**Hand-over after customer visit: left-hand clipless road pedal**

The customer sells mid-price road bikes and wants a single-sided clipless pedal of its own. Riders step in by treading down and get out by twisting the heel. We need 100,000 left-hand pedals a year. The right-hand one is a separate job.

**Must fit**
- Crank: 9/16 inch x 20 pedal thread, left hand, BS 811.
- Three-bolt SPD-SL type cleat (nominal sizes, samples to follow): front locating edge 26.6 mm radius; front hook's holding face 3.5 mm below the tread face; 65 mm from the locating edge to the recess over the tail. The tail is 32 mm wide and 4.3 mm thick, and reaches 2.5 mm behind the recess's front edge. The recess's ends run back at 35 degrees to the crosswise line.

**Targets**
- 170 g at most, and 100 mm at most along the shoe.
- Tread face no more than 13 mm above the spindle's axis; at least 50 mm of support across the cleat.
- Cleat centre 50 to 65 mm from the crank face.
- 900 N tread with a margin of 1.5 against yield.
- 300 N straight upward pull at toe or heel, without letting go at any setting.
- Release torque adjustable by the rider, from 10 N m or less to 12 N m or more. The setting must be visible, stay put and be repeatable on the other pedal.
- At least 2 degrees of free heel swivel.
- Empty, it hangs toe up.
- End play 0.2 mm at most. Riding must not unscrew anything.
- Used all year in rain, mud and road salt.

**Cost:** 9 euros ex works.

**Our means:** a normal cycle-component shop with machining, presswork, plastics moulding and assembly. Regular suppliers cover castings, forgings, composites, rubber, wire goods, fasteners, bearings, heat treatment and coatings.

# The design

**What the foot does to it**

Three loads matter. A 900 N tread bends the spindle about the crank. A 300 N pull tries to lift the cleat out at the toe or the heel. A heel twist must open the binding at a torque the rider chooses.

The cleat sets the length. From toe edge to lip is 64.9 mm; 7.4 mm of loop in front and 18.1 mm of jaw behind make 90.4 mm. That leaves 9.6 mm of the 100 mm.

I put the cleat's centre 56.4 mm from the crank face, near the middle of the permitted band. All sideways positions below count from that centre.

**A fixed toe and a swinging heel**

The cleat's nose hooks under a fixed loop, and a sprung jaw snaps over its tail. The loop's shelf overlaps the nose by 3.7 mm, 3.0 mm of it flat behind a lead-in bevel.

A compression spring lying behind the jaw at the lip's height would be simple. Five coils of 1.6 mm wire are 8 mm long when solid, and 4 mm of lip travel makes 12 mm. An abutment on the body behind it takes about 4 mm more. That is 16 of the 27.7 mm between the lip and the length limit, and the jaw, its lip and an adjuster must share the rest. Torsion springs round the jaw's pivot lie beneath the cleat's tail and push on the body ahead of it, so I use those.

**Getting bearings under a 13 mm tread height**

The tread resultant acts at the cleat's centre. A plain bush centred 8 mm inboard and a pair of ball bearings centred 10 mm outboard share it: 900 x 10/18 = 500 N on the bush, and 400 N on the bearings.

The usual thin ball bearing for an 8 mm journal, a 688, is 16 mm across. With 4 mm of plastic and 1 mm of wear plate above it, it takes 8 + 4 + 1 = 13 mm, the whole allowance. The 8 x 10 x 12 bush sits in an aluminium spacer of about 13 mm, the same diameter as the two 686 bearings. The stack is then 6.5 + 4 + 1 = 11.5 mm.

The bush sees 500/(8 x 12) = 5 MPa. The bearings also take the axial load, and the pair's static rating is about 880 N.

**A spindle that tapers with its load**

An 8 mm shaft carried straight to the flange would see 900 x 50.2 mm over a section modulus of 50 mm3, or about 900 MPa. That is the yield of hardened 42CrMo4. I therefore use a 12 mm neck and one long cone down to the journal. The worst place is near the cone's small end: 900 x 16.5/53.5 = 278 MPa.

Titanium would save mass, but the pedal comes to 150 g with steel, so the cost aim decides for steel. The spindle is cold forged with its 6 mm key socket, then turned, threaded, hardened, ground and nickel plated.

**Clamping the bearings, not the plastic mouth**

If the retaining collar seated on the barrel's mouth, a bearing stack 0.5 mm short would give 0.5 mm of end play. Instead the collar presses on the spacer, which presses the outer rings against a shoulder in the barrel. The collar's ring stands 0.6 mm clear of the mouth.

Tightening to 1.5 N m gives about 500 N, or some 15 MPa on the plastic shoulder. The collar's thread is right-handed and the crank's left-handed, so riding loosens neither. Thread locker holds the collar and seals its thread.

The bore is blind. An NBR lip closes its one opening, 0.35 mm a side tight on a neck that bends about 0.18 mm off centre. The rubber is soft because the jaw end's surplus weight, an estimated 9 N mm, must still turn the empty pedal toe up.

**Body and jaw in glass-filled nylon**

Both are moulded in PA6-GF30. A die-cast aluminium body of the same shape would weigh twice as much and still need its bores machined. At 100,000 a year the moulds pay for themselves.

The body's barrel bore and pin holes all open towards the crank, so one slide cores them. Only the bearing seat is bored and two threads tapped. Thick areas are cored from the cleat side.

A 1 mm stamped stainless plate takes the cleat's wear. It supports the cleat over 56.8 mm and lies on the barrel, which carries the tread.

**Spring force in a small space**

Two springs of opposite hand keep the push central. Each has four coils of 2.1 mm square SiCr wire and gives about 50 N mm per degree. Wound to 35 degrees, they put 2 x 50 x 35/16 = 220 N at the open lip; the lightest setting gives about 140 N.

One spring of thicker wire could carry the same torque, but its tail, about 10 mm long, would put the whole reaction on one side of the body: 2 x 50 x 35/10 = 350 N.

The jaw swings 14 degrees, which moves the lip 4 mm. A straight tail needs 2.5 mm, and a twisted one more. Cams at 35 degrees on the lip's ends match the cleat's recess and turn heel twist into jaw swing.

**A setting the rider can see and repeat**

A 3 mm key turns an M4 x 0.5 bolt in the jaw. A steel plate on it cannot turn, so it travels 1.75 mm in 3.5 turns and winds both springs. The bolt works in compression, so its thread is left-handed and clockwise tightens. The bolt's flange has two flats that drop between ribs every half turn, giving seven clicks. The plate's edge shows in a window between ticks.

**Bought parts**

These are the 686 bearings, the bush, the M5 locknut and four thread-forming screws for the wear plate.

**Order of assembly**

1. Screw the wear plate to the body.
2. Run the adjuster plate onto its bolt, stake the tip and drop both into the jaw.
3. Add the springs and cover, then push a 6 mm sleeve through while the springs are slack.
4. Press this group between the body's arms in a fixture and screw in the pivot pin from the crank side, with thread locker.
5. Press the seal into the collar and the bush into the spacer. Slide collar, spacer and bearings onto the spindle and fit the locknut.
6. Grease the bore, screw the unit in with thread locker on the collar and check that a gap remains under the collar's ring.

**Check against the brief**

- Crank thread: met.
- Cleat fit: to be tested. Sample cleats must be measured before the jaw's mould is cut.
- Mass: met, 150 g of 170 g.
- Length: met, 90.4 mm, and about 94 mm with the jaw open.
- Tread height: met, 11.5 mm. Support: met, 56.8 mm for at least 50 mm.
- Crank face to cleat centre: met, 56.4 mm in a band of 50 to 65 mm.
- 900 N tread at the cleat's centre: spindle margin about 3, bearings 2.2 on static rating. The moulded body is to be tested. Further outboard the margin is missed: each millimetre adds 50 N to the bearings, so past 3.7 mm theirs is below 1.5, and at the plate's edge, 28.4 mm out, the spindle's is 900/768 = 1.2. The customer must say how far out the 900 N can act; the bearings then need a higher rating or a wider span, and the spindle a thicker journal with a larger bush.
- 300 N pull: to be tested. At the lip's very edge it turns the jaw open with 300 x 2 = 600 N mm, against 2 x 50 x 8 = 800 N mm at the lightest setting.
- Release torque: to be tested. I estimate 9 to 16 N m if the cleat turns about the lip, and 7 to 12.7 N m if it turns about the toe arc's centre. Springs of 2 mm wire, at 42 N mm per degree and wound one degree further, would give 8 to 14 and only 6 to 11 N m, so the hard end could miss 12 N m, and that wire has no stress left for more. With the jaw 12 degrees open, where the cleat lets go, the 2.1 mm wire gives (50 x 33)/(42 x 34) = 1.155 times their torque at the hard end, so at least 11 x 1.155 = 12.7 N m. At the easy end it gives (50 x 20)/(42 x 21) = 1.13 times, so at most 8 x 1.13 = 9.1 N m. Stepping in takes more force by the same share.
- Visible, lasting, repeatable setting: scale and clicks provided; holding on the road to be tested.
- Swivel: about 3 degrees estimated, to be tested.
- Hanging toe up: to be tested.
- End play: to be tested. A soaked body may grow and leave up to 0.1 mm; retightening the collar with fresh thread locker removes it. The bearings' own axial play comes on top, and must be specified so that the sum stays within 0.2 mm.
- Nothing unscrews; rain, mud and salt: to be tested.
- Cost: not costed; quotes must be added up against the 9 euros before moulds are ordered. The steel spindle, moulded body and jaw, and stock bearings serve it.

Two margins are thin. The springs reach about 1,350 MPa of the 1,400 allowed; their life at the hardest setting must be worked out from the wire's fatigue data and proved on samples. The pivot pin has only some 4 mm of thread in plastic; nothing pulls along the pin in use, but tightening it to 1 N m does, with about 1,000/(0.2 x 6) = 830 N, so its stripping torque has to be measured.

design.py (build123d, millimetres) builds the pieces and their assembly, and ends with product, the parts list, where each made piece names the folder of its shop programs. Its other words: bodies: what moves as one, the first standing still; joins: how the copies of a body hold; joints: a tree, each at 0 in the pose drawn; holds_by: the pair that keeps a setting, or hand, or load; stops: copies that meet at the end of a range; couples: gears, screws, belts and cables; followers: pushed along until they touch; springs: their two ends; order: each copy with the way it comes from, and how far; show: about six seconds of the product at work; stands: false if it is held, hung or bolted down; mounted: what a wall, door or bench holds; set: formed after fitting; part_of: the larger machine; carries: the load of its use; yearly: how many are made in a year; spec: the ratings, loads, sizes and flows of such a product; turn: leaves its place by turning.

FILE: design.py
"""Left-hand clipless road pedal, cleat face down: x to the heel, y away from the crank, z to the underside."""

from functools import cache
from itertools import accumulate
from math import cos, dist, radians, sin, sqrt, tan

from build123d import *


AXIS_Z = 20.5  # all other heights count from the spindle's axis, and y from the cleat's centre

# Spindle
CRANK_D, CRANK_PITCH = 14.29, 1.27  # pedal thread 9/16-20, left hand, BS 811
STUB_Y, CRANK_THREAD_Y, CRANK_FACE_Y, RELIEF_D = -70, -58.8, -56.4, 12.5
FLANGE_D, FLANGE_T, FLANGE_GROOVE, NECK_D, NECK_BLEND = 18.4, 2, 0.15, 12, 5
KEY_AF, KEY_DEPTH, KEY_MOUTH = 6.08, 8, 8  # for a 6 mm key, ISO 2936
NECK_Y, JOURNAL_D, JOURNAL_Y, JOURNAL_BLEND = -40, 7.97, -14, 30  # one long cone without a notch, 280 MPa at most under 900 N
TIP_D, TIP_PITCH, TIP_RELIEF_D, TIP_Y = 5, 0.8, 3.8, 22  # M5 for the locknut

# Bearings, collar and seal
BEARING_ID, BEARING_OD, BEARING_W, BEARING_Y = 6, 13, 5, 5  # two 686 side by side
BEARING_END = BEARING_Y + 2 * BEARING_W
BUSH_ID, BUSH_OD, BUSH_FIT, BUSH_L = 8, 10, 0.04, 12  # wrapped bush, ISO 3547, bore as fitted; under the cleat it takes 56% of the tread
COLLAR_Y, COLLAR_AF, COLLAR_D, HEX_L, COLLAR_TURN = -41.8, 17, 18.8, 4, 16  # for a 17 mm spanner
RING_D, RING_GAP = 16.9, 0.6  # the ring stands clear of the barrel's mouth, so the collar clamps spacer and outer rings: 1.5 N m, 500 N, 15 MPa on the shoulder
COLLAR_THREAD, COLLAR_PITCH, COLLAR_RELIEF_D, COLLAR_END = 15, 1, 13.7, -24  # M15x1
COLLAR_BORE, COLLAR_BORE_Y = 11, -29
SEAL_D = 14
SEAL_L, SEAL_FIT, BEAD_D, BEAD_W = 3.4, 0.3, 14.9, 0.9  # a bead in a groove keeps the seal in
SEAL_WALL, SEAL_LIP_W, SEAL_LIP_FIT = 0.8, 0.25, 0.7  # fits are on the diameter; the lip follows a neck that bends 0.18 off centre under 900 N
SPACER_OD, SPACER_ID, SPACER_RELIEF_D = 12.97, 9, 10.6  # carries the bush, and is clamped between collar and bearings

# Body
PLATFORM, PARTING, SHELF = -11.5, -6, -8  # cleat face, widest line, toe holding face
MOUTH_Y, STEP_Y, DOME_Y = -36.7, (-19.5, -17), 17.3
RING_END = MOUTH_Y - RING_GAP
BARREL_R, SWELL_R, BLEND = 9, 10.2, 3.5
THREAD_END, ROOM_D, ROOM_END = COLLAR_END + 3 * COLLAR_PITCH, 11, 22.7  # the bore's thread, and the room for the locknut
TOE_X, TOE_R, TOE_BEVEL = -39.4, 26.6, 0.7  # locating edge for a three-bolt road cleat
PIVOT_X, BAY_HALF, ARM_R, ARM_END = 27.5, 20.7, 5, 5.5
BELLY_Z, BELLY_SLOPE = 3.7, 2.7  # the underside is straight from the barrel to the pivot, and curves to the toe
BELLY = [(-48, -5.6), (-38, -2.2), (-26, 0.9), (-12.5, BELLY_Z - 12.5 * tan(radians(BELLY_SLOPE))), (PIVOT_X, ARM_R)]  # x, z
# Rows of the frame: x, y at its widest line, then x, y at the crease of the underside
LOOP = [(-46.8, 0, -45.4, 0), (-46.6, 7, -44.6, 6), (-45.5, 13, -42.3, 11), (-41.5, 17.2, -38.5, 15),
        (-34, 21.2, -32.5, 18), (-26, 25.3, -25, 20.5), (-17, 29.7, -16.5, 22.8)]
WING = [(-8, 33.5, -8, 24), (0, 34.9, 0, 24.2), (8, 35.1, 8, 24.1), (14, 33.4, 14, 24), (20, 30.7, 20, 23.9), (27, 29.7, 27, 23.8), (35, 29.3, 35, 23.7)]
INNER_LOOP = [(-12.5, -32.3, -12.5, -23.7), (-10.8, -33.8, -10, -25), (-9.7, -36.3, -8.3, -28.5)]
INNER_ARM = [(9.2, -36.3, 8, -33), (10.6, -31.8, 10, -29.6), (13.6, -28.8, 13.6, -27.7), (19, -27.2, 19, -26.8), (27, -27, 27, -26.6), (35, -27.2, 35, -26.6)]
THROAT = [(-43.1, 0), (-42.7, 5.5), (-41.2, 9.6), (-38.2, 12.8), (-33, 14.8), (-25, 16.5), (-15, 18.3), (-6, 19.5)]
FLARE = [(-35.6, 13, 12.3), (-32.5, 15.5, 13.6), (-27, 17.8, 14.8), (-20, 20.2, 16.5), (-14, 21.4, 18), (-6, 21.6, 19)]  # x, y at the cleat face, y inside
SLOT = [(-10.5, 27), (0, 27.9), (11.3, 27.6), (7.5, 31.4), (0, 31.5), (-6.5, 30)]
LEDGE = [(7, 6.1), (19, 11.6), (19, 22), (7, 22)]
LEDGE_POCKET = [(6, 7.6), (17, 12.7), (17, 23), (6, 23)]
RIM_Z, LEDGE_FLOOR, LEDGE_STEP = -0.4, -2.4, (0.4, 1.5)
PAD_X, PAD_W = 17.3, 3  # spreads a spring tail's force
EJECTORS = [(-41.2, 5.9, SHELF), (13.2, 16, LEDGE_FLOOR)]
WALL = 3  # over the hollows
HOLLOWS = [[(-32, 18), (-16, 22.6), (-16, 27.3), (-32.5, 19.6)], [(-32, -18), (-32.5, -19.6), (-16, -27.3), (-16, -22.6)],
           [(-9.3, 24.2), (9.3, 24.2), (9.3, 26), (-9.3, 25.7)], [(15.8, 23), (23, 23), (23, 27), (12, 31.7), (12, 29.3), (15.8, 27.3)],
           [(15.8, -23), (15.8, -25.6), (22.5, -24.8), (22.5, -23)]]  # cored from the cleat face
GROOVE_W, GROOVES = 2.4, [(6.2, -18.5, 22, -6.2), (8, -30.5, -17, -7)]  # x, from y, to y, floor

# Wear plate
PLATE_T, PLATE_HALF, EAR_R, CLEAT_STOP = 1, 9, 3.6, 1.3
SCREW_D, SCREW_L, SCREW_HEAD, SCREW_HOLE, PILOT_D = 2.5, 8, 4.7, 3.3, 2  # thread-forming, pilot 0.8 d
SCREWS = [(x, side * 24.8) for x in (-12.5, 12.5) for side in (1, -1)]
SEAT_Z = PLATFORM + PLATE_T

# Binding; the sizes of jaw, cover, springs and adjuster count from the pivot
# The lip lies in the recess over the tail of an SPD-SL type cleat, and its edge bears on that recess: the tail (32 wide, 4.3 thick,
# 2.5 under the lip) never meets the root. The cleat floats about the lip's middle point; beyond that, a flank of the recess (parallel
# to the cam, 1.2 clear of it) drives the lip's end cam back, and the lip is off the tail at 12 degrees of swing and 9 to 16 N m.
SWING = 14  # the lip travels 4
LIP_X, LIP_Z, LIP_SWEEP, ROOT_X, JAW_TOP = -2, -16, 2.5, 2.2, -20.5  # 65 from toe edge to lip
CAM_Y, CAM_ANGLE = 12, 35  # release cams
PIN_HEAD_D, PIN_HEAD_T, PIN_HEAD_Y, STAR = 6.9, 1, -26.9, (3.35, 2.4, 2)  # T15 socket, ISO 10664: over and between the lobes
PIN_SEAT_D, PIN_SEAT_Y = 7.2, PIN_HEAD_Y + PIN_HEAD_T
PIN_D, PIN_HOLE, PIN_THREAD, PIN_PITCH = 4.8, 4.9, 6, 1  # M6, screwed into the inboard arm with 1 N m; nothing pulls on it
PIN_TIP_Y, PIN_POINT_L, PIN_POINT_D = 24, 0.9, 2.6  # its point finds the sleeve and the blind hole
SLEEVE_D, SLEEVE_ID, SLEEVE_HALF = 6, 5, 20.3  # the coils' arbor; keeps jaw, springs and cover in line for the pin
LUG_HOLE, COVER_HOLE = SLEEVE_D + 0.1, SLEEVE_D - 0.1
LUG_R, LUG_Y, SHOULDER_Y, JAW_BACK = 5.9, (16.5, 20.5), 26.5, 11.2
LEAN, BACK_U, BACK_R, POCKET_U, POCKET_R, TONGUE_T = 15, 11.6, 34, 9.8, 30, 0.5  # jaw's back and adjuster lean alike: u across, w along the bolt
JAW_PARTING_U, JAW_SLOPE = 2, 5
JAW_HOLLOWS = [[(5.5, 5), (13, 5), (12, 9.6), (5.5, 9.6)], [(5.5, 11.6), (11.4, 11.6), (9.8, 15.8), (5.5, 15.8)]]  # cored from the top
CORNER, CORNER_X = [(10, -4), (16.2, -4), (16.2, 2), (10, 2)], 8.4  # y, z and depth of the pockets behind the lugs
NICK, NICK_X = [(13, 3), (16.4, 3), (16.4, 7), (13, 7)], 5
JAW_HOLLOW_Z, WELL_X, WELL_L, WELL_W, SEAT_T = -14.5, 10, 8.6, 6.4, 3.2  # the well lies round the adjuster's head, over its seat
TONGUE = [(17.5, 8, 0), (17.5, 0.5, 0), (7.5, 0.5, 1), (6.5, -10, 4)]  # y, z, radius
WINDOW_W, WINDOW_Z, TICK_PITCH = 4.6, (-6, -2.3), 1.3
WIRE, COIL_R, COIL_PITCH, COILS = 2.1, 4.3, 2.4, 4  # SiCr wire of 2000 MPa; the pitch leaves room for the wire to thicken inside
TAIL_Y, TAIL_L, TAIL_RISE = 14.2, 10.3, 30
LEG_L, PRELOAD = 8.6, 15  # the coils' play takes 3 degrees; 140 to 220 N at the open lip, 1350 MPa at most inside the coil
COIL_OUT = COIL_R + WIRE / 2
WRAP = 360 * COILS + TAIL_RISE
LEG_Y = TAIL_Y - COIL_PITCH * WRAP / 360
BOLT_U, BOLT_D, BOLT_PITCH, BOLT_AF, BOLT_HOLE = 6.2, 4, 0.5, 3.05, 5.2  # M4x0.5, left hand, for a 3 mm key
BOLT_HEAD_D, BOLT_HEAD_L, BOLT_FLANGE_D, BOLT_FLANGE_T, STAKE_D, STAKE_T = 5, 6.5, 8, 1.2, 4.7, 1.2
CLICK_AF, RIB_H, RIB_RAMP = 5.6, 0.25, 0.45  # at each half turn the flange's flats click down between two ribs on its seat
NUT_T, NUT_HALF, NUT_TRAVEL = 4, 9, (-0.5, 1.25)  # 3.5 turns
NUT_W = -LEG_L * sin(radians(LEAN)) - COIL_OUT * cos(radians(LEAN))  # the legs' tips lie on the plate
FLOOR_W = NUT_W - NUT_T + NUT_TRAVEL[0]
SEAT_W = FLOOR_W - 1.5 * BOLT_PITCH - BOLT_FLANGE_T  # the plate stops short of the thread's run-out
BOLT_L = NUT_W + NUT_TRAVEL[1] - SEAT_W
COVER_TILT, COVER_HALF, SEAM_W, SEAM_H = 11, 16.4, 0.4, 0.12
LOBE_X, LOBE_Z, LOBE_R = -6, -1.2, 1.3
COVER_WALL = 0.9
COVER = [(0, 8.2, 7), (7, 8.1, 6.9), (12.5, 7.7, 6.7), (17, 6.5, 6.2)]  # y, reach to the front, height

LEANING = Rot(0, -LEAN, 0)
UP, DOWN = (Align.CENTER, Align.CENTER, Align.MIN), (Align.CENTER, Align.CENTER, Align.MAX)


def skin(*rings):
    """A ruled solid through rings; a ring is a list of runs of points, and straight lines join the runs."""
    knots = [[0, *accumulate(map(dist, run, run[1:]))] for run in rings[0]]
    wires = []
    for ring in rings:
        curves = [Edge.make_spline([Vector(p) for p in run], parameters=k) for run, k in zip(ring, knots)]
        lines = [Edge.make_line(a[-1], b[0]) for a, b in zip(ring, ring[1:] + ring[:1])]
        wires.append(Wire([e for pair in zip(curves, lines) for e in pair]))
    return Solid.make_loft(wires, ruled=True)


def both_sides(half):
    """Points from +y round the middle to -y."""
    return half[::-1] + [(x, -y, *rest) for x, y, *rest in half if y]


def outline(corners, radius=0):
    """A polygon from (x, y) or (x, y, radius) corners."""
    points = [c[:2] for c in corners]
    clockwise = sum(a[0] * b[1] - a[1] * b[0] for a, b in zip(points, points[1:] + points[:1])) < 0
    with BuildSketch() as sketch:
        Polygon(*(points[::-1] if clockwise else points), align=None)
        for x, y, r in [(*c, radius)[:3] for c in corners]:
            if r:
                fillet(sketch.vertices().sort_by_distance((x, y, 0))[0], r)
    return sketch.sketch


def turned(profile):
    """A solid about Y from (radius, y) points."""
    with BuildPart() as part:
        revolve(outline(profile), Axis.Y)
    return part.part


def tube(bore, outside, y0, y1):
    return turned([(bore / 2, y0), (outside / 2, y0), (outside / 2, y1), (bore / 2, y1)])


def belly(x):
    (x0, z0), (x1, z1) = next(((a, b) for a, b in zip(BELLY, BELLY[1:]) if x < b[0]), BELLY[-2:])
    return z0 + (z1 - z0) * (x - x0) / (x1 - x0)


def barrel_section(r, y):
    """Round on the underside, with flanks that are drafted both ways from the parting."""
    x = r / cos(radians(2)) - PARTING * tan(radians(2))
    with BuildSketch(Plane.XZ.offset(-y)) as sketch:
        with BuildLine():
            crown = CenterArc((0, 0), r, 2, 176)
            Polyline(crown @ 1, (-x, PARTING), (0.15 - x, SEAT_Z), (x - 0.15, SEAT_Z), (x, PARTING), crown @ 0)
        make_face()
    return sketch.sketch


def barrel():
    swell, slim = barrel_section(SWELL_R, STEP_Y[0]), barrel_section(BARREL_R, STEP_Y[1])
    with BuildPart() as part:
        extrude(swell, STEP_Y[0] - MOUTH_Y + 1, dir=(0, -1, 0))
        loft([swell, slim])
        extrude(slim, DOME_Y - STEP_Y[1], dir=(0, 1, 0))
        half = split(barrel_section(BARREL_R, DOME_Y), Plane.YZ, mode=Mode.PRIVATE)
        revolve(half, Axis((0, DOME_Y, 0), (0, 0, 1)), 180)
    return part.part


def blends():
    """The fillets between the barrel and the underside, sunk a little into both."""
    def web(r):
        z = BELLY_Z + BLEND - 0.05
        x = sqrt((r + BLEND - 0.05) ** 2 - z**2)
        with BuildSketch(Plane.XZ) as sketch:
            add(outline([(0, 0), (x, 0), (x, z)]))
            with Locations((x, z)):
                Circle(BLEND, mode=Mode.SUBTRACT)
        return sketch.sketch

    with BuildPart() as part:
        extrude(Pos(0, STEP_Y[0], 0) * web(SWELL_R), 20)
        mirror(about=Plane.YZ)
        revolve(Pos(0, DOME_Y, 0) * web(BARREL_R), Axis((0, DOME_Y, 0), (0, 0, 1)))
    return Rot(0, -BELLY_SLOPE, 0) * part.part


@cache
def frame():
    """Toe loop, wing and rear arms, still without their openings."""
    runs = [WING[::-1] + LOOP[::-1] + [(a, -b, c, -d) for a, b, c, d in LOOP[1:]] + INNER_LOOP, INNER_ARM]
    widest = [[(x, y, PARTING) for x, y, _, _ in run] for run in runs]
    inset = lambda f, z: [[(x * f, y * f, z) for x, y, _ in run] for run in widest]
    crease = [[(x + 1.3 * (u - x), y + 1.3 * (v - y), PARTING + 1.3 * (belly(u) - PARTING) + 0.3) for x, y, u, v in run] for run in runs]
    with BuildPart() as part:
        with BuildSketch(Plane.XZ):
            with BuildLine():
                Spline(*BELLY[:-1], tangents=((1, 0.36), (1, tan(radians(BELLY_SLOPE)))))
                Line(*BELLY[-2:])
                end = CenterArc((PIVOT_X, 0), ARM_R, 90, -85)
                Polyline(end @ 1, (PIVOT_X + ARM_END, PARTING), (23, PARTING), (17, SEAT_Z), (-17, SEAT_Z),
                         (-17.2, PLATFORM - 1), (BELLY[0][0], PLATFORM - 1), BELLY[0])
            make_face()
        extrude(amount=MOUTH_Y - 1, both=True)
        add(blends())
        add(skin(inset(0.975, PLATFORM), inset(0.995, PLATFORM + 0.8), widest, crease, [[(x, y, 12) for x, y, _ in run] for run in crease]), mode=Mode.INTERSECT)
    return part.part


def throat():
    """The toe opening from the underside, down to the shelf."""
    return skin(*([[(x * fx, y * fy, z) for x, y in both_sides(THROAT)]] for fx, fy, z in ((1, 1, SHELF), (1.06, 1.05, 6))))


def toe_mouth():
    """The toe opening from the cleat face: the locating edge, and flanks that guide the cleat in."""
    edge = [(TOE_X + TOE_R * (1 - cos(radians(a))), TOE_R * sin(radians(a))) for a in (0, 7, 14, 21)]
    wide, narrow = (both_sides(edge + [(row[0], row[k]) for row in FLARE]) for k in (1, 2))
    return skin([[(x - 0.1, y, PLATFORM - 0.5) for x, y in wide]], [[(x + 0.15, y, -3) for x, y in narrow]])


def bay():
    """The room for the jaw between the rear arms."""
    plan = outline([(7.3, -BAY_HALF, 4.5), (42, -BAY_HALF), (42, BAY_HALF), (7.3, BAY_HALF, 6.5)])
    return extrude(Pos(0, 0, PARTING) * plan, 15, both=True, taper=-1, mode=Mode.PRIVATE)


def mouth_relief():
    """Lets the barrel end round on the cleat side."""
    with BuildPart() as part:
        with BuildSketch(Plane.YZ):
            add(outline([(-45, -1.5), (MOUTH_Y, -1.5), (-29.5, -15), (-45, -15)]))
        extrude(amount=20, both=True)
        add(tube(0, 2 * SWELL_R, MOUTH_Y, STEP_Y[0]), mode=Mode.SUBTRACT)
    return part.part


def mouth_face():
    """What lies before the barrel's chamfered end."""
    return turned([(0, -50), (20, -50), (20, MOUTH_Y + 0.9), (SWELL_R + 0.4, MOUTH_Y + 0.9), (SWELL_R - 0.5, MOUTH_Y), (0, MOUTH_Y)])


def ledge():
    """A pocketed ledge, with a sloping seat for a spring's tail."""
    seat = -COIL_OUT / cos(radians(TAIL_RISE))
    with BuildPart() as part:
        extrude(Pos(0, 0, PARTING) * outline(LEDGE, 1.2), RIM_Z - PARTING, taper=1.5)
        extrude(Pos(0, -LEDGE_STEP[0], PARTING) * outline(LEDGE, 1.2), LEDGE_STEP[1], taper=1.5)
        extrude(Pos(0, 0, LEDGE_FLOOR) * outline(LEDGE_POCKET, 0.8), 3, taper=-3, mode=Mode.SUBTRACT)
        with BuildSketch(Plane.XY.offset(LEDGE_FLOOR)):
            with Locations((PAD_X, TAIL_Y)):
                Rectangle(PAD_W, PAD_W)
        extrude(amount=4, taper=1.5)
        with Locations(Pos(PIVOT_X, TAIL_Y, seat) * Rot(0, TAIL_RISE, 0)):
            Box(30, WIRE + 1.6, 4, align=UP, mode=Mode.SUBTRACT)
    return part.part


def hollows():
    """What the core takes out from the cleat face."""
    with BuildPart() as part:
        for points in HOLLOWS:
            extrude(Pos(0, 0, 2) * outline(points, 0.6), PLATFORM - 3, taper=-0.8)
        with Locations(*[(x, y, PLATFORM - 1) for x, y in SCREWS]):
            Cone(PILOT_D / 2 + 0.07, PILOT_D / 2 - 0.08, 15, align=UP)
        add(Pos(0, 0, -WALL) * frame(), mode=Mode.INTERSECT)
        with Locations(*[(x, y, PLATFORM) for x, y in SCREWS]):
            Cone(SCREW_HEAD / 2 + 0.1, 0.5, SCREW_HEAD / 2 - 0.4, align=UP)
        for x, y0, y1, z in GROOVES:
            with BuildSketch(Plane.XY.offset(z)):
                with Locations((x, (y0 + y1) / 2), (-x, (y0 + y1) / 2)):
                    SlotOverall(y1 - y0, GROOVE_W, rotation=90)
            extrude(amount=PLATFORM - z, taper=-1.5)
    return part.part


def slot():
    return extrude(Pos(0, 0, SHELF) * outline(SLOT, 0.45), 12, taper=-1, mode=Mode.PRIVATE)


def toe_bevel():
    """Leads the cleat's nose under the shelf."""
    axis = Axis((TOE_X + TOE_R, 0, 0), (0, 0, 1))
    section = outline([(TOE_X - 2 * TOE_BEVEL, SHELF + TOE_BEVEL), (TOE_X + TOE_BEVEL, SHELF + TOE_BEVEL), (TOE_X + TOE_BEVEL, SHELF - 2 * TOE_BEVEL)])
    return revolve((Plane.XZ * section).rotate(axis, -20), axis, 40, mode=Mode.PRIVATE)


def ejector_marks():
    with BuildPart() as part:
        with Locations(*[(x, side * y, z - 0.2) for x, y, z in EJECTORS for side in (1, -1)]):
            Cylinder(1.25, 0.5, align=UP)
    return part.part


@cache
def body_blank():
    """The body without its bores."""
    with BuildPart() as part:
        add(frame())
        add([throat(), toe_mouth(), bay(), slot()], mode=Mode.SUBTRACT)
        add([ledge(), ledge().mirror(Plane.XZ), barrel()])
        add([mouth_relief(), mouth_face()], mode=Mode.SUBTRACT)
        add(hollows(), mode=Mode.SUBTRACT)
        add([toe_bevel(), ejector_marks()], mode=Mode.SUBTRACT)
    return part.part


def nut_room():
    """The end of the bore, as moulded."""
    return [(ROOM_D / 2, BEARING_END), (ROOM_D / 2 - 0.1, ROOM_END - 2.7), (ROOM_D / 2 - 2.3, ROOM_END), (0, ROOM_END)]


def pin_holes(thread_d):
    """The seat of the pin's head and its thread in the inboard arm, and the blind hole in the outboard arm."""
    end = PIN_TIP_Y + 0.3
    return Pos(PIVOT_X, 0, 0) * turned([(0, MOUTH_Y), (PIN_SEAT_D / 2, MOUTH_Y), (PIN_SEAT_D / 2, PIN_SEAT_Y), (thread_d / 2, PIN_SEAT_Y), (thread_d / 2, 1 - BAY_HALF),
                                        (PIN_HOLE / 2, 1 - BAY_HALF), (PIN_HOLE / 2, end), (PIN_POINT_D / 2, end + PIN_POINT_L), (0, end + PIN_POINT_L)])


def make_body():
    thread, core = COLLAR_THREAD / 2, (COLLAR_THREAD - COLLAR_PITCH) / 2
    with BuildPart() as part:
        add(body_blank())
        add(turned([(0, MOUTH_Y), (thread, MOUTH_Y), (thread, THREAD_END), (core, THREAD_END), (core - 0.05, THREAD_END + 2),
                    (BEARING_OD / 2, THREAD_END + 4), (BEARING_OD / 2, BEARING_END), *nut_room()]), mode=Mode.SUBTRACT)
        add(pin_holes(PIN_THREAD), mode=Mode.SUBTRACT)
    return part.part


def plate_outline():
    """Corners (x, y, radius) of the wear plate; its convex front edge is the cleat's stop."""
    x, y = max(SCREWS)
    ear = [(PLATE_HALF, y - EAR_R, 1.5), (x + EAR_R, y - EAR_R, EAR_R - 0.3), (x + EAR_R, y + EAR_R, EAR_R - 0.3)]
    half = ear + [(-a, b, r) for a, b, r in ear[::-1]]
    return half + [(-PLATE_HALF - CLEAT_STOP, 0, 60)] + [(a, -b, r) for a, b, r in half[::-1]]

def make_wear_plate():
    with BuildPart() as part:
        extrude(outline(plate_outline()), PLATE_T)
        with Locations(*[Plane((x, y, 0), z_dir=(0, 0, -1)) for x, y in SCREWS]):
            CounterSinkHole(SCREW_HOLE / 2, SCREW_HEAD / 2, counter_sink_angle=90)
    return part.part

def make_plate_screw():
    with BuildPart() as part:
        Cylinder(SCREW_D / 2, SCREW_L, align=UP)
        Cone(SCREW_HEAD / 2, SCREW_D / 2, (SCREW_HEAD - SCREW_D) / 2, align=UP)
        extrude(star(2.4, 1.75), 1, mode=Mode.SUBTRACT)
    return part.part


def about_back(corners, start=-85, end=85, radius=BACK_R):
    """A (u, w) outline swept round the curve of the jaw's back, from one angle to the other."""
    axis = Axis((BACK_U - radius, 0, 0), (0, 0, 1))
    return LEANING * revolve((Plane.XZ * outline(corners)).rotate(axis, start), axis, end - start, mode=Mode.PRIVATE)


def spring_pocket():
    with BuildPart() as part:
        add(about_back([(-12, FLOOR_W), (POCKET_U, FLOOR_W), (POCKET_U, 20), (-12, 20)], radius=POCKET_R))
        extrude(outline(both_sides([(14, LUG_Y[0] - 0.1), (-16, LUG_Y[0] + 0.2)])), 30, both=True, mode=Mode.INTERSECT)
    return part.part


def arm_notch():
    """Clears a rear arm. Its back is the stop that holds the preload; its floor meets the arm's corner when the jaw is open."""
    floor = PARTING * cos(radians(SWING)) - ARM_END * sin(radians(SWING))
    with BuildPart() as part:
        with BuildSketch(Plane.XZ.offset(-LUG_Y[1] + 0.2)):
            slope = (ARM_END - ARM_R * cos(radians(5))) / (ARM_R * sin(radians(5)) - PARTING)
            add(outline([(-9, -12), (1.5, -12), (1.5, floor - 0.03), (ARM_END + slope * (PARTING - floor), floor), (ARM_END - slope * 4, PARTING + 4),
                         (3.8, 3.6), (6.2, 6.5), (-9, 6.5)]))
            Circle(ARM_R + 0.6)
        extrude(amount=-25)
        with Locations(Pos(ARM_END, LUG_Y[1], 0) * Rot(0, 0, 0.7)):
            Box(40, 2, 40, align=(Align.CENTER, Align.MAX, Align.CENTER), mode=Mode.SUBTRACT)
    return part.part


def flange_slot():
    """Takes the adjuster bolt's flange, and lets it down onto its seat between the click ribs."""
    r, foot = BOLT_FLANGE_D / 2 + 0.15, CLICK_AF / 2 + 0.1
    with BuildPart() as part:
        with BuildSketch(Plane.XY.offset(SEAT_W)):
            add(outline(both_sides([(BOLT_U + r, r, r - 0.05), (-6, r + 0.15)])))
        extrude(amount=BOLT_HEAD_L + BOLT_FLANGE_T + 0.7)
        with BuildSketch(Plane.YZ):
            add(outline([(foot, SEAT_W), (r + 1, SEAT_W), (r + 1, SEAT_W + RIB_H), (foot + RIB_RAMP, SEAT_W + RIB_H)]))
            mirror(about=Plane.YZ)
        extrude(amount=BACK_U, both=True, mode=Mode.SUBTRACT)
    return LEANING * part.part


def corner_pockets():
    """Core out the corners behind the lugs, from the front, and leave a nick in the rim at each corner of the cover."""
    with BuildPart() as part:
        extrude(Plane.YZ.offset(CORNER_X) * outline(CORNER, 1), -7, taper=-0.7)
        extrude(Plane.YZ.offset(NICK_X) * outline(NICK), -4, taper=-0.7)
        mirror(about=Plane.XZ)
    return part.part


def jaw_hollows():
    """What the slide takes out from the top; the well's floor is square to the adjuster."""
    with BuildPart() as part:
        with BuildSketch(Plane.XY.offset(JAW_HOLLOW_Z + 2)):
            with Locations((WELL_X, 0)):
                SlotOverall(WELL_L, WELL_W)
        extrude(amount=-30, taper=-1)
        split(bisect_by=Plane(LEANING * Pos(0, 0, SEAT_W - SEAT_T)), keep=Keep.BOTTOM)
        add([extrude(Pos(0, 0, JAW_HOLLOW_Z) * outline(points, 1), -30, taper=-1, mode=Mode.PRIVATE) for points in JAW_HOLLOWS])
        mirror(about=Plane.XZ)
    return part.part


def window():
    return Pos(JAW_BACK, 0, sum(WINDOW_Z) / 2) * Box(10, WINDOW_W, WINDOW_Z[1] - WINDOW_Z[0], mode=Mode.PRIVATE)


def jaw_blank():
    """The jaw without the adjuster's hole."""
    underside = Plane(origin=Vector(0, 0, LUG_R).rotate(Axis.Y, JAW_SLOPE), z_dir=Vector(0, 0, 1).rotate(Axis.Y, JAW_SLOPE))
    face = BACK_U + TONGUE_T
    with BuildPart() as base:  # lugs and shoulders
        with BuildSketch(Plane.XZ):
            with BuildLine():
                lug = CenterArc((0, 0), LUG_R, 90 - JAW_SLOPE, 150 + JAW_SLOPE)
                corner = lug @ 0 + Vector(7.6, 0).rotate(Axis.Z, -JAW_SLOPE)
                FilletPolyline(lug @ 1, (4.8, -10.2), (9.5, -7.6), (JAW_BACK, -4), (JAW_BACK, 1.3), corner, lug @ 0, radius=1.5)
            make_face()
        extrude(amount=SHOULDER_Y + 1, both=True)
        ends = [(-7, SHOULDER_Y + 0.15), (8, SHOULDER_Y - 0.1), (10, SHOULDER_Y - 0.5), (11.5, SHOULDER_Y - 1.4)]
        loft([Plane.YZ.offset(x) * outline([(-y, -12), (y, -12), (y, -2.5, 10), (y - 4.6, 7), (4.6 - y, 7), (-y, -2.5, 10)]) for x, y in ends], ruled=True, mode=Mode.INTERSECT)
    with BuildPart() as tower:  # lip with its entry ramps, locating faces and release cams
        side = outline([(ROOT_X, 0), (ROOT_X, LIP_Z, 1), (LIP_X, LIP_Z - 0.05, 0.4), (LIP_X, LIP_Z - 1.4, 1), (LIP_X + 3, JAW_TOP + 0.1, 2),
                        (7.2, JAW_TOP), (20, JAW_TOP + 0.5), (20, 0)])
        extrude(Plane.XZ * side, 22, dir=Vector(0, 1, 0).rotate(Axis.Z, -LIP_SWEEP))
        cam = Plane((LIP_X + CAM_Y * tan(radians(LIP_SWEEP)), CAM_Y, 0), z_dir=Vector(1, 0, 0).rotate(Axis.Z, -CAM_ANGLE))
        split(bisect_by=cam)
        mirror(about=Plane.XZ)
        add(about_back([(-12, 3), (BACK_U, 3), (BACK_U, -19.7, 2), (BACK_U - 5, -24), (-12, -24)]), mode=Mode.INTERSECT)
        extrude(LEANING * outline(both_sides([(13, 18.6), (JAW_PARTING_U, 19), (-8, 18.5)])), 30, both=True, mode=Mode.INTERSECT)
    with BuildPart() as tongue:  # the bulge round the cover, which runs on under the window
        add(about_back([(5, -15), (face, -15), (face, 9), (5, 9)], -32, 32))
        split(bisect_by=underside, keep=Keep.BOTTOM)
        fillet(max(tongue.edges().filter_by(GeomType.ELLIPSE), key=lambda e: e.length), 1.2)
        extrude(Plane.YZ * outline([(y * k, z, r) for k, half in ((1, TONGUE), (-1, TONGUE[::-1])) for y, z, r in half]), 20, mode=Mode.INTERSECT)
    with BuildPart() as part:
        add([base.part, tower.part, tongue.part])
        add([spring_pocket(), arm_notch(), arm_notch().mirror(Plane.XZ), flange_slot(), corner_pockets(), jaw_hollows(), window()], mode=Mode.SUBTRACT)
        add(tube(0, LUG_HOLE, -LUG_Y[1] - 1, LUG_Y[1] + 1), mode=Mode.SUBTRACT)
        middle = (sum(WINDOW_Z) / 2 - face * sin(radians(LEAN))) / cos(radians(LEAN))
        for w in (middle - TICK_PITCH, middle, middle + TICK_PITCH):
            for span in ((-10, -4.5), (4.5, 10)):
                add(about_back([(face - 0.25, w), (face + 0.1, w - 0.4), (face + 0.1, w + 0.4)], *span), mode=Mode.SUBTRACT)
    return part.part


def make_jaw():
    with BuildPart() as part:
        add(jaw_blank())
        with Locations(LEANING * Pos(BOLT_U, 0, FLOOR_W)):
            Cylinder(BOLT_HOLE / 2, 15, align=DOWN, mode=Mode.SUBTRACT)
    return part.part


def cover_shell(wall):
    """The cover's outside (wall 0) or its room, open to the back."""
    def section(y, reach, high):
        a, h, flare = reach - wall, high - wall, 0.15 if wall else -0.15
        with BuildSketch(Plane.XZ.offset(-y)) as sketch:
            with BuildLine():
                nose = Spline((0, h), (-a * 0.707, h * 0.707), (-a, 0), (-a * 0.707, -h * 0.707), (0, -h), tangents=((-1, -0.02), (1, -0.02)))
                Polyline(nose @ 1, (13, -h - flare), (13, h + flare), nose @ 0)
            make_face()
        return sketch.sketch

    half = COVER_HALF - wall
    with BuildPart() as part:
        loft([section(*row) for row in [(-y, a, h) for y, a, h in COVER[:0:-1]] + COVER])
        extrude(outline(both_sides([(14, half + (0.15 if wall else -0.15)), (0, half), (-9, half - 0.1)])), 10, both=True, mode=Mode.INTERSECT)
    return part.part


def tail_notches():
    with BuildPart() as part:
        with Locations(*[(-6, side * (TAIL_Y - 0.25), -1.5) for side in (1, -1)]):
            Box(8, WIRE + 0.7, 7.6)
    return part.part


def make_cover():
    """Tight on the sleeve; its rear edges bear on the jaw above and below the pivot, so it can't rock."""
    with BuildPart() as part:
        Box(SEAM_W, 2 * COVER_HALF - 1, 10, align=UP)  # the mould's seam along the crest
        add(Pos(0, 0, SEAM_H) * cover_shell(0), mode=Mode.INTERSECT)
        add(cover_shell(0))
        with Locations(*[(LOBE_X, side * (COVER_HALF - 0.6), LOBE_Z) for side in (1, -1)]):
            Cylinder(LOBE_R, COVER_WALL, rotation=(90, 0, 0))
        add(Rot(0, -COVER_TILT, 0) * spring_pocket(), mode=Mode.INTERSECT)
        add([cover_shell(COVER_WALL), tail_notches(), tube(0, COVER_HOLE, -20, 20)], mode=Mode.SUBTRACT)
        Box(14, 2 * (COVER_HALF - COVER_WALL) + 0.3, 10, align=(Align.MIN, Align.CENTER, Align.MAX), mode=Mode.SUBTRACT)
    return part.part


def make_sleeve():
    return tube(SLEEVE_ID, SLEEVE_D, -SLEEVE_HALF, SLEEVE_HALF)


def make_outer_spring():
    start = Plane((0, TAIL_Y, 0), x_dir=(-sin(radians(TAIL_RISE)), 0, -cos(radians(TAIL_RISE))), z_dir=(0, -1, 0))
    steps = 4 * COILS
    rise = (TAIL_Y - LEG_Y) / steps
    with BuildPart() as arc:
        with BuildSketch(Plane.XZ) as wire:
            with Locations((COIL_R, 0)):
                Rectangle(WIRE, WIRE)
        sweep(path=Helix(COIL_PITCH, rise, COIL_R), is_frenet=True)
    with BuildPart() as part:
        with Locations(*[start.location * Pos(0, 0, k * rise) * Rot(0, 0, k * WRAP / steps) for k in range(steps)]):
            add(arc.part)
        leg, tail = part.faces().filter_by(GeomType.PLANE).sort_by(Axis.Y)
        extrude(tail, TAIL_L)
        extrude(leg, LEG_L)
    return part.part


def make_inner_spring():
    return mirror(make_outer_spring(), Plane.XZ)


def click_flange():
    with BuildSketch() as sketch:
        Circle(BOLT_FLANGE_D / 2)
        Rectangle(2 * BOLT_FLANGE_D, CLICK_AF, mode=Mode.INTERSECT)
    return sketch.sketch


def make_adjuster_bolt(tip=(STAKE_D, STAKE_T)):
    with BuildPart() as part:
        Cylinder(BOLT_HEAD_D / 2, BOLT_HEAD_L, align=DOWN)
        chamfer(part.edges().sort_by(Axis.Z)[0], 0.3)
        extrude(click_flange(), BOLT_FLANGE_T)
        Cylinder(BOLT_D / 2, BOLT_L, align=UP)
        with Locations((0, 0, BOLT_L)):
            Cylinder(tip[0] / 2, tip[1], align=UP)
        with BuildSketch(Plane.XY.offset(-BOLT_HEAD_L)):
            RegularPolygon(BOLT_AF / 2, 6, major_radius=False)
        extrude(amount=BOLT_AF, mode=Mode.SUBTRACT)
    return part.part


def nut_outline():
    """Corners (x, y, radius) of the T-shaped adjuster plate, about the bolt; its back follows the jaw's pocket."""
    back = POCKET_U - BOLT_U - 0.25
    half = [(back, 2.5, 8), (back - 1.4, NUT_HALF, 2), (-2.8, NUT_HALF, 2), (-2.8, 4.8, 2), (-4, 2.8, 2)]
    return half + [(x, -y, r) for x, y, r in half[::-1]]


def make_adjuster_plate():
    with BuildPart() as part:
        extrude(outline(nut_outline()), NUT_T)
        Hole(BOLT_D / 2)
    return part.part


def star(over, between):
    """A six-lobed socket."""
    point = lambda k: Vector((between, (over + between) / 2, over, (over + between) / 2)[k % 4] / 2, 0).rotate(Axis.Z, 15 * k)
    with BuildSketch() as sketch:
        with BuildLine():
            for k in range(1, 24, 2):
                ThreePointArc(point(k), point(k + 1), point(k + 2))
        make_face()
    return sketch.sketch


def pin_profile(thread_d=PIN_THREAD):
    head, tip = PIN_HEAD_D / 2, PIN_TIP_Y + PIN_POINT_L
    return [(0, PIN_HEAD_Y), (head - 0.3, PIN_HEAD_Y), (head, PIN_HEAD_Y + 0.3), (head, PIN_SEAT_Y), (thread_d / 2, PIN_SEAT_Y), (thread_d / 2, -BAY_HALF - 0.2),
            (PIN_D / 2, -LUG_Y[1] - 0.05), (PIN_D / 2, PIN_TIP_Y), (PIN_POINT_D / 2, tip), (0, tip)]


def make_pivot_pin():
    with BuildPart() as part:
        add(turned(pin_profile()))
        extrude(Plane.XZ.offset(-PIN_HEAD_Y) * star(*STAR[:2]), -STAR[2], mode=Mode.SUBTRACT)
    return part.part


def spindle_side(stock=0):
    """The stub and the shank as (radius, y), or (radius, y, fillet) where a hollow arc ends; stock is left on the ground faces."""
    r, f, back, mid = CRANK_D / 2, FLANGE_D / 2, CRANK_FACE_Y + FLANGE_T, CRANK_FACE_Y + FLANGE_T / 2
    neck, journal, seat = NECK_D / 2 + stock, JOURNAL_D / 2 + stock, BEARING_ID / 2 + stock
    stub = [(r - 1, STUB_Y), (r, STUB_Y + 1), (r, CRANK_THREAD_Y - 0.9), (RELIEF_D / 2, CRANK_THREAD_Y + 0.7), (RELIEF_D / 2, CRANK_FACE_Y - 0.6),
            (RELIEF_D / 2 + 0.6, CRANK_FACE_Y, 0.6), (f - 0.4, CRANK_FACE_Y), (f, CRANK_FACE_Y + 0.4)]
    shank = [(f, mid - 0.35), (f - FLANGE_GROOVE, mid), (f, mid + 0.35), (f, back - 0.4), (f - 0.4, back), (neck + 2, back + 0.2), (neck, back + 4.2, NECK_BLEND),
             (neck, NECK_Y), (journal + 0.1, JOURNAL_Y - 2.5), (journal, JOURNAL_Y, JOURNAL_BLEND), (journal, BEARING_Y - 0.5), (journal - 0.3, BEARING_Y),
             (seat, BEARING_Y), (seat, BEARING_END - 0.4), (TIP_RELIEF_D / 2, BEARING_END - 0.2), (TIP_RELIEF_D / 2, BEARING_END + 0.5),
             (TIP_D / 2, BEARING_END + 1.6), (TIP_D / 2, TIP_Y - 0.6), (TIP_D / 2 - 0.6, TIP_Y)]
    return stub, shank


def make_spindle():
    stub, shank = spindle_side()
    points = [(0, STUB_Y + 1), (KEY_AF / 2 - 0.1, STUB_Y + 1), (KEY_MOUTH / 2, STUB_Y), *stub, *shank, (0, TIP_Y)]
    with BuildPart() as part:
        with BuildSketch():
            with BuildLine():
                for a, b in zip(points, points[1:] + points[:1]):
                    RadiusArc(a[:2], b[:2], b[2]) if b[2:] else Line(a[:2], b)
            make_face()
        revolve(axis=Axis.Y)
        with BuildSketch(Plane.XZ.offset(-STUB_Y)):
            RegularPolygon(KEY_AF / 2, 6, major_radius=False, rotation=30)
        extrude(amount=-KEY_DEPTH, mode=Mode.SUBTRACT)
    return part.part


def collar_outside():
    r, t, ring, relief = COLLAR_D / 2, COLLAR_THREAD / 2, COLLAR_Y + HEX_L, RING_END + 2 * COLLAR_PITCH
    return [(r - 1.1, COLLAR_Y), (r, COLLAR_Y + 0.7), (r, ring - 0.6), (RING_D / 2, ring), (RING_D / 2, RING_END), (COLLAR_RELIEF_D / 2, RING_END),
            (COLLAR_RELIEF_D / 2, relief), (t, relief + 0.65), (t, COLLAR_END - 0.7), (t - 0.7, COLLAR_END)]


def collar_mouth():
    """The seal's seat, and the room round the spindle's cone."""
    floor = COLLAR_Y + SEAL_L + 0.2
    return [(SEAL_D / 2, COLLAR_Y), (SEAL_D / 2, floor), (NECK_D / 2 + 0.2, floor), (COLLAR_BORE / 2, COLLAR_BORE_Y)]


def make_lock_collar():
    with BuildPart() as part:
        add(turned(collar_outside() + [(COLLAR_BORE / 2, COLLAR_END)] + collar_mouth()[::-1]))
        floor = collar_mouth()[1][1]
        add(tube(0, BEAD_D, floor - BEAD_W, floor), mode=Mode.SUBTRACT)
        with BuildSketch(Plane.XZ):
            RegularPolygon(COLLAR_AF / 2, 6, major_radius=False)
        extrude(amount=50, mode=Mode.INTERSECT)
    return part.part


def make_seal():
    """Soft, 50 Shore A, and squeezed only at its bead; the lip stands free of the collar and drags under 3 N mm, so the empty pedal swings nose up."""
    lip, heel, r, bead = (NECK_D - SEAL_LIP_FIT) / 2, NECK_D / 2 + 0.3, (SEAL_D + SEAL_FIT) / 2, SEAL_L - BEAD_W
    return turned([(lip, 0), (lip + SEAL_WALL, 0), (r - 0.05, bead), ((BEAD_D + SEAL_FIT) / 2, bead + 0.3), ((BEAD_D + SEAL_FIT) / 2, SEAL_L),
                   (heel, SEAL_L), (heel, bead), (lip, SEAL_LIP_W)])


def spacer_bore():
    """From the collar's end: room round the spindle's cone, then the bush's seat with its lead-in and shoulder."""
    return [(SPACER_RELIEF_D / 2, COLLAR_END), (SPACER_RELIEF_D / 2, JOURNAL_Y - 1), (BUSH_OD / 2, JOURNAL_Y),
            (BUSH_OD / 2, JOURNAL_Y + BUSH_L), (SPACER_ID / 2, JOURNAL_Y + BUSH_L)]


def make_spacer():
    """Its far end is countersunk, so that it touches the outer ring only."""
    return turned(spacer_bore() + [(SPACER_ID / 2, BEARING_Y - 1), (ROOM_D / 2, BEARING_Y), (SPACER_OD / 2, BEARING_Y), (SPACER_OD / 2, COLLAR_END)])


def make_bush():
    return tube(BUSH_ID, BUSH_OD + BUSH_FIT, 0, BUSH_L)


def make_inner_ring():
    with BuildPart() as part:
        Cylinder(4.1, BEARING_W, align=UP)
        Hole(BEARING_ID / 2)
    return part.part


def make_outer_ring():
    with BuildPart() as part:
        Cylinder(BEARING_OD / 2, BEARING_W, align=UP)
        Hole(4.2)
        with Locations((0, 0, 0), (0, 0, BEARING_W)):
            Cylinder(5.6, 0.6, mode=Mode.SUBTRACT)
    return part.part


def make_locknut():
    with BuildPart() as part:
        with BuildSketch():
            RegularPolygon(4, 6, major_radius=False)
        extrude(amount=4.7)
        Cylinder(3.6, 6.2, align=UP)
        Hole(TIP_D / 2)
    return part.part


PEDAL = Pos(0, 0, AXIS_Z)
PIVOT = PEDAL * Pos(PIVOT_X, 0, 0)
ADJUSTER = PIVOT * LEANING * Pos(BOLT_U, 0, 0)
ON_AXIS = lambda y: PEDAL * Pos(0, y, 0) * Rot(-90, 0, 0)
BEARINGS = [ON_AXIS(BEARING_Y + k * BEARING_W) for k in range(2)]

if __name__ == "__main__":
    screw, inner_ring, outer_ring = make_plate_screw(), make_inner_ring(), make_outer_ring()
    assembly = Compound(children=[
        PEDAL * make_spindle(),  # Spindle-1
        PEDAL * make_body(),  # Body-1
        PEDAL * Pos(0, 0, PLATFORM) * make_wear_plate(),  # Wear plate-1
        *[PEDAL * Pos(x, y, PLATFORM) * screw for x, y in SCREWS],  # Plate screw
        PEDAL * Rot(0, COLLAR_TURN, 0) * make_lock_collar(),  # Lock collar-1
        PEDAL * Pos(0, COLLAR_Y + 0.2, 0) * make_seal(),  # Seal-1
        PEDAL * Pos(0, JOURNAL_Y, 0) * make_bush(),  # Bush-1
        PEDAL * make_spacer(),  # Spacer-1
        *[place * inner_ring for place in BEARINGS],  # Bearing inner ring
        *[place * outer_ring for place in BEARINGS],  # Bearing outer ring
        ON_AXIS(BEARING_END) * make_locknut(),  # Locknut-1
        PIVOT * make_jaw(),  # Jaw-1
        PIVOT * make_sleeve(),  # Spring sleeve-1
        PIVOT * make_pivot_pin(),  # Pivot pin-1
        PIVOT * Rot(0, COVER_TILT, 0) * make_cover(),  # Spring cover-1
        PIVOT * make_outer_spring(),  # Outer spring-1
        PIVOT * make_inner_spring(),  # Inner spring-1
        ADJUSTER * Pos(0, 0, SEAT_W) * make_adjuster_bolt(),  # Adjuster bolt-1
        ADJUSTER * Pos(0, 0, NUT_W - NUT_T) * make_adjuster_plate(),  # Adjuster plate-1
    ])

at = lambda place, *point: list((place * Pos(*point)).position)

BOLT_WAY = at(LEANING, 0, 0, 1)
TAIL_TIP = PIVOT * Rot(0, TAIL_RISE, 0)
BLACK = "#2b2b2d plastic"
product = {
    "name": "Clipless road pedal, left", "yearly": 100000, "part_of": "bicycle", "stands": False, "mounted": ["Spindle-1"],

    "pieces": {
        "Body": {"folder": "body", "material": "PA6-GF30", "finish": BLACK, "threads": [
            {"male": False, "d": COLLAR_THREAD, "pitch": COLLAR_PITCH, "from": [0, MOUTH_Y, 0], "to": [0, THREAD_END, 0]},
            {"male": False, "d": PIN_THREAD, "pitch": PIN_PITCH, "from": [PIVOT_X, PIN_SEAT_Y, 0], "to": [PIVOT_X, -BAY_HALF, 0]}]},
        "Jaw": {"folder": "jaw", "material": "PA6-GF30", "finish": BLACK},
        "Spring cover": {"folder": "spring_cover", "material": "PP", "finish": BLACK},
        "Wear plate": {"folder": "wear_plate", "material": "stainless steel 304", "finish": "stainless steel"},
        "Spindle": {"folder": "spindle", "material": "alloy steel 42CrMo4", "finish": "nickel", "threads": [
            {"male": True, "d": CRANK_D, "pitch": CRANK_PITCH, "from": [0, STUB_Y, 0], "to": [0, CRANK_THREAD_Y, 0]},  # left hand
            {"male": True, "d": TIP_D, "pitch": TIP_PITCH, "from": [0, TIP_Y, 0], "to": [0, BEARING_END + 0.5, 0]}]},
        "Lock collar": {"folder": "lock_collar", "material": "aluminium 6061-T6", "finish": "aluminium", "threads": [
            {"male": True, "d": COLLAR_THREAD, "pitch": COLLAR_PITCH, "from": [0, COLLAR_END, 0], "to": [0, RING_END + 2.7, 0]}]},
        "Seal": {"folder": "seal", "material": "rubber NBR", "finish": "black rubber"},
        "Spacer": {"folder": "spacer", "material": "aluminium 6061-T6", "finish": "aluminium"},
        "Pivot pin": {"folder": "pivot_pin", "material": "bolt steel 23MnB4", "finish": "zinc steel", "threads": [
            {"male": True, "d": PIN_THREAD, "pitch": PIN_PITCH, "from": [0, -BAY_HALF, 0], "to": [0, PIN_SEAT_Y + PIN_PITCH, 0]}]},
        "Spring sleeve": {"folder": "spring_sleeve", "material": "stainless steel 304", "finish": "stainless steel"},
        "Outer spring": {"folder": "outer_spring", "material": "spring steel", "finish": "nickel"},
        "Inner spring": {"folder": "inner_spring", "material": "spring steel", "finish": "nickel"},
        "Adjuster bolt": {"folder": "adjuster_bolt", "material": "bolt steel 23MnB4", "finish": "zinc steel", "set": True, "threads": [
            {"male": True, "d": BOLT_D, "pitch": BOLT_PITCH, "from": [0, 0, BOLT_L], "to": [0, 0, BOLT_FLANGE_T + BOLT_PITCH]}]},  # left hand
        "Adjuster plate": {"folder": "adjuster_plate", "material": "mild steel S235", "finish": "zinc steel", "threads": [
            {"male": False, "d": BOLT_D, "pitch": BOLT_PITCH, "from": [0, 0, 0], "to": [0, 0, NUT_T]}]},  # left hand
        "Bush": {"bought": "PTFE-lined wrapped bronze bush 8 x 10 x 12", "material": "phosphor bronze", "finish": "bronze", "grams": 2.5},
        "Bearing inner ring": {"bought": "BEARING 686"},
        "Bearing outer ring": {"bought": "BEARING 686"},
        "Locknut": {"bought": "ISO7040 M5"},
        "Plate screw": {"bought": "countersunk thread-forming screw for plastics 2.5 x 8, T8, A2", "material": "stainless steel 304", "finish": "stainless steel",
                        "threads": [{"male": True, "d": SCREW_D, "pitch": -1.1, "from": [0, 0, PLATE_T], "to": [0, 0, SCREW_L]}]},
    },
    "bodies": {
        "spindle": ["Spindle-1", "Bearing inner ring-1", "Bearing inner ring-2", "Locknut-1"],
        "pedal": ["Body-1", "Wear plate-1", *[f"Plate screw-{k}" for k in (1, 2, 3, 4)], "Lock collar-1", "Seal-1", "Bush-1", "Spacer-1",
                  "Bearing outer ring-1", "Bearing outer ring-2", "Pivot pin-1", "Outer spring-1", "Inner spring-1"],
        "jaw": ["Jaw-1", "Spring cover-1", "Spring sleeve-1"], "bolt": ["Adjuster bolt-1"], "adjuster": ["Adjuster plate-1"],
    },
    "joins": [["Bush-1", "Spacer-1", "press"], ["Seal-1", "Lock collar-1", "press"],  # the seal's bead also sits in a groove
              ["Spring sleeve-1", "Spring cover-1", "press"],
              ["Lock collar-1", "Body-1", "glue"], ["Pivot pin-1", "Body-1", "glue"]],  # screwed home with a thread locker for plastics
    "joints": [
        {"name": "spin", "type": "hinge", "on": "spindle", "moves": "pedal", "at": at(PEDAL, 0, 0, 0), "axis": [0, 1, 0],
         "holds_by": "hand"},  # the foot turns it; empty, it swings nose up
        {"name": "release", "type": "hinge", "on": "pedal", "moves": "jaw", "at": at(PIVOT, 0, 0, 0), "axis": [0, -1, 0], "range": [0, SWING]},
        {"name": "wind", "type": "slide", "on": "jaw", "moves": "adjuster", "at": at(ADJUSTER, 0, 0, NUT_W), "axis": BOLT_WAY, "range": list(NUT_TRAVEL)},
        {"name": "tension", "type": "turn-slide", "on": "jaw", "moves": "bolt", "at": at(ADJUSTER, 0, 0, SEAT_W), "axis": BOLT_WAY,
         "range": {"turn": [360 * t / BOLT_PITCH for t in NUT_TRAVEL], "slide": [0, RIB_H]}, "holds_by": ["Adjuster bolt-1", "Jaw-1"]},
    ],
    "followers": [{"joint": "tension.slide", "between": ["Adjuster bolt-1", "Jaw-1"], "toward": -1}],  # the springs press the flange onto its seat, or onto the ribs between two clicks
    "couples": [{"follows": "wind", "drive": "tension.turn", "ratio": BOLT_PITCH / 360, "left": True, "between": ["Adjuster plate-1", "Adjuster bolt-1"]}],
    "stops": [{"joint": "release", "at": 0, "between": ["Jaw-1", "Body-1"]}, {"joint": "release", "at": SWING, "between": ["Jaw-1", "Body-1"]},
              {"joint": "wind", "at": NUT_TRAVEL[0], "between": ["Adjuster plate-1", "Jaw-1"]},
              {"joint": "wind", "at": NUT_TRAVEL[1], "between": ["Adjuster plate-1", "Adjuster bolt-1"]}],
    "springs": [{"copy": name, "from": ["pedal", at(TAIL_TIP, -TAIL_L, side * TAIL_Y, -COIL_OUT)], "to": ["adjuster", at(PIVOT, LEG_L, side * LEG_Y, -COIL_OUT)]}
                for name, side in (("Outer spring-1", 1), ("Inner spring-1", -1))],
    "order": [
        {"put": ["Body-1"]},
        {"put": ["Wear plate-1"], "from": [0, 0, -1], "travel": 10},
        {"put": [f"Plate screw-{k}" for k in (1, 2, 3, 4)], "from": [0, 0, -1], "travel": 10},
        {"group": "adjuster", "steps": [{"put": ["Adjuster bolt-1"]}, {"put": ["Adjuster plate-1"], "from": BOLT_WAY, "travel": 10}]},  # then the tip is staked
        {"group": "binding", "steps": [
            {"put": ["Jaw-1"]}, {"put": ["@adjuster"], "path": [at(LEANING, 0, 0, BOLT_HEAD_L + 0.5), at(LEANING, -1, 0, 0), at(LEANING, 0, 0, 25)]},
            {"put": ["Outer spring-1", "Inner spring-1"], "from": BOLT_WAY, "travel": 20},
            {"put": ["Spring cover-1"], "from": at(Rot(0, COVER_TILT, 0), -1, 0, 0), "travel": 25},
            {"put": ["Spring sleeve-1"], "from": [0, -1, 0], "travel": 48}]},  # while the springs are still slack
        {"put": ["@binding"], "from": [1, 0, 0], "travel": 25},  # a fixture presses it home against the springs, at their lightest
        {"put": ["Pivot pin-1"], "from": [0, -1, 0], "travel": 55},
        {"group": "collar", "steps": [{"put": ["Lock collar-1"]}, {"put": ["Seal-1"], "from": [0, -1, 0], "travel": 6}]},
        {"group": "spacer", "steps": [{"put": ["Spacer-1"]}, {"put": ["Bush-1"], "from": [0, -1, 0], "travel": 24}]},
        {"group": "spindle unit", "steps": [
            {"put": ["Spindle-1"]}, {"put": ["@collar"], "from": [0, 1, 0], "travel": 66}, {"put": ["@spacer"], "from": [0, 1, 0], "travel": 48},
            *[{"put": [f"Bearing inner ring-{k}", f"Bearing outer ring-{k}"], "from": [0, 1, 0], "travel": 20} for k in (1, 2)],
            {"put": ["Locknut-1"], "from": [0, 1, 0], "travel": 10}]},
        {"put": ["@spindle unit"], "from": [0, -1, 0], "travel": 62},
    ],
    "carries": [{"on": ["Wear plate-1"], "newtons": 900, "way": [0, 0, 1]}],  # the tread; the plate lies flat on the barrel, which takes it
    "spec": {"size": [90.4, 105.3, 30.7], "grams": 150, "mates": [["Spindle-1", "9/16-20"]],
             "loads": [{"on": "Body-1", "newtons": 900, "way": [0, 0, 1], "at": at(PEDAL, 0, 0, SEAT_Z)},  # the tread, behind the wear plate
                       {"on": "Jaw-1", "newtons": 300, "way": [0, 0, -1], "at": at(PIVOT, 0, 0, LIP_Z)},  # the whole pull, at the heel or at the toe
                       {"on": "Body-1", "newtons": 300, "way": [0, 0, -1], "at": at(PEDAL, TOE_X - 2, 0, SHELF)}]},
    "show": [{"move": {"spin": 180}, "seconds": 1.2}, {"move": {"release": SWING}, "seconds": 0.8}, {"move": {"release": 0}, "seconds": 0.3},
             {"move": {"tension.turn": 720}, "seconds": 1.2}, {"move": {"release": SWING}, "seconds": 0.7}, {"move": {"release": 0}, "seconds": 0.3},
             {"move": {"spin": 720}, "seconds": 2, "steady": True}],
}
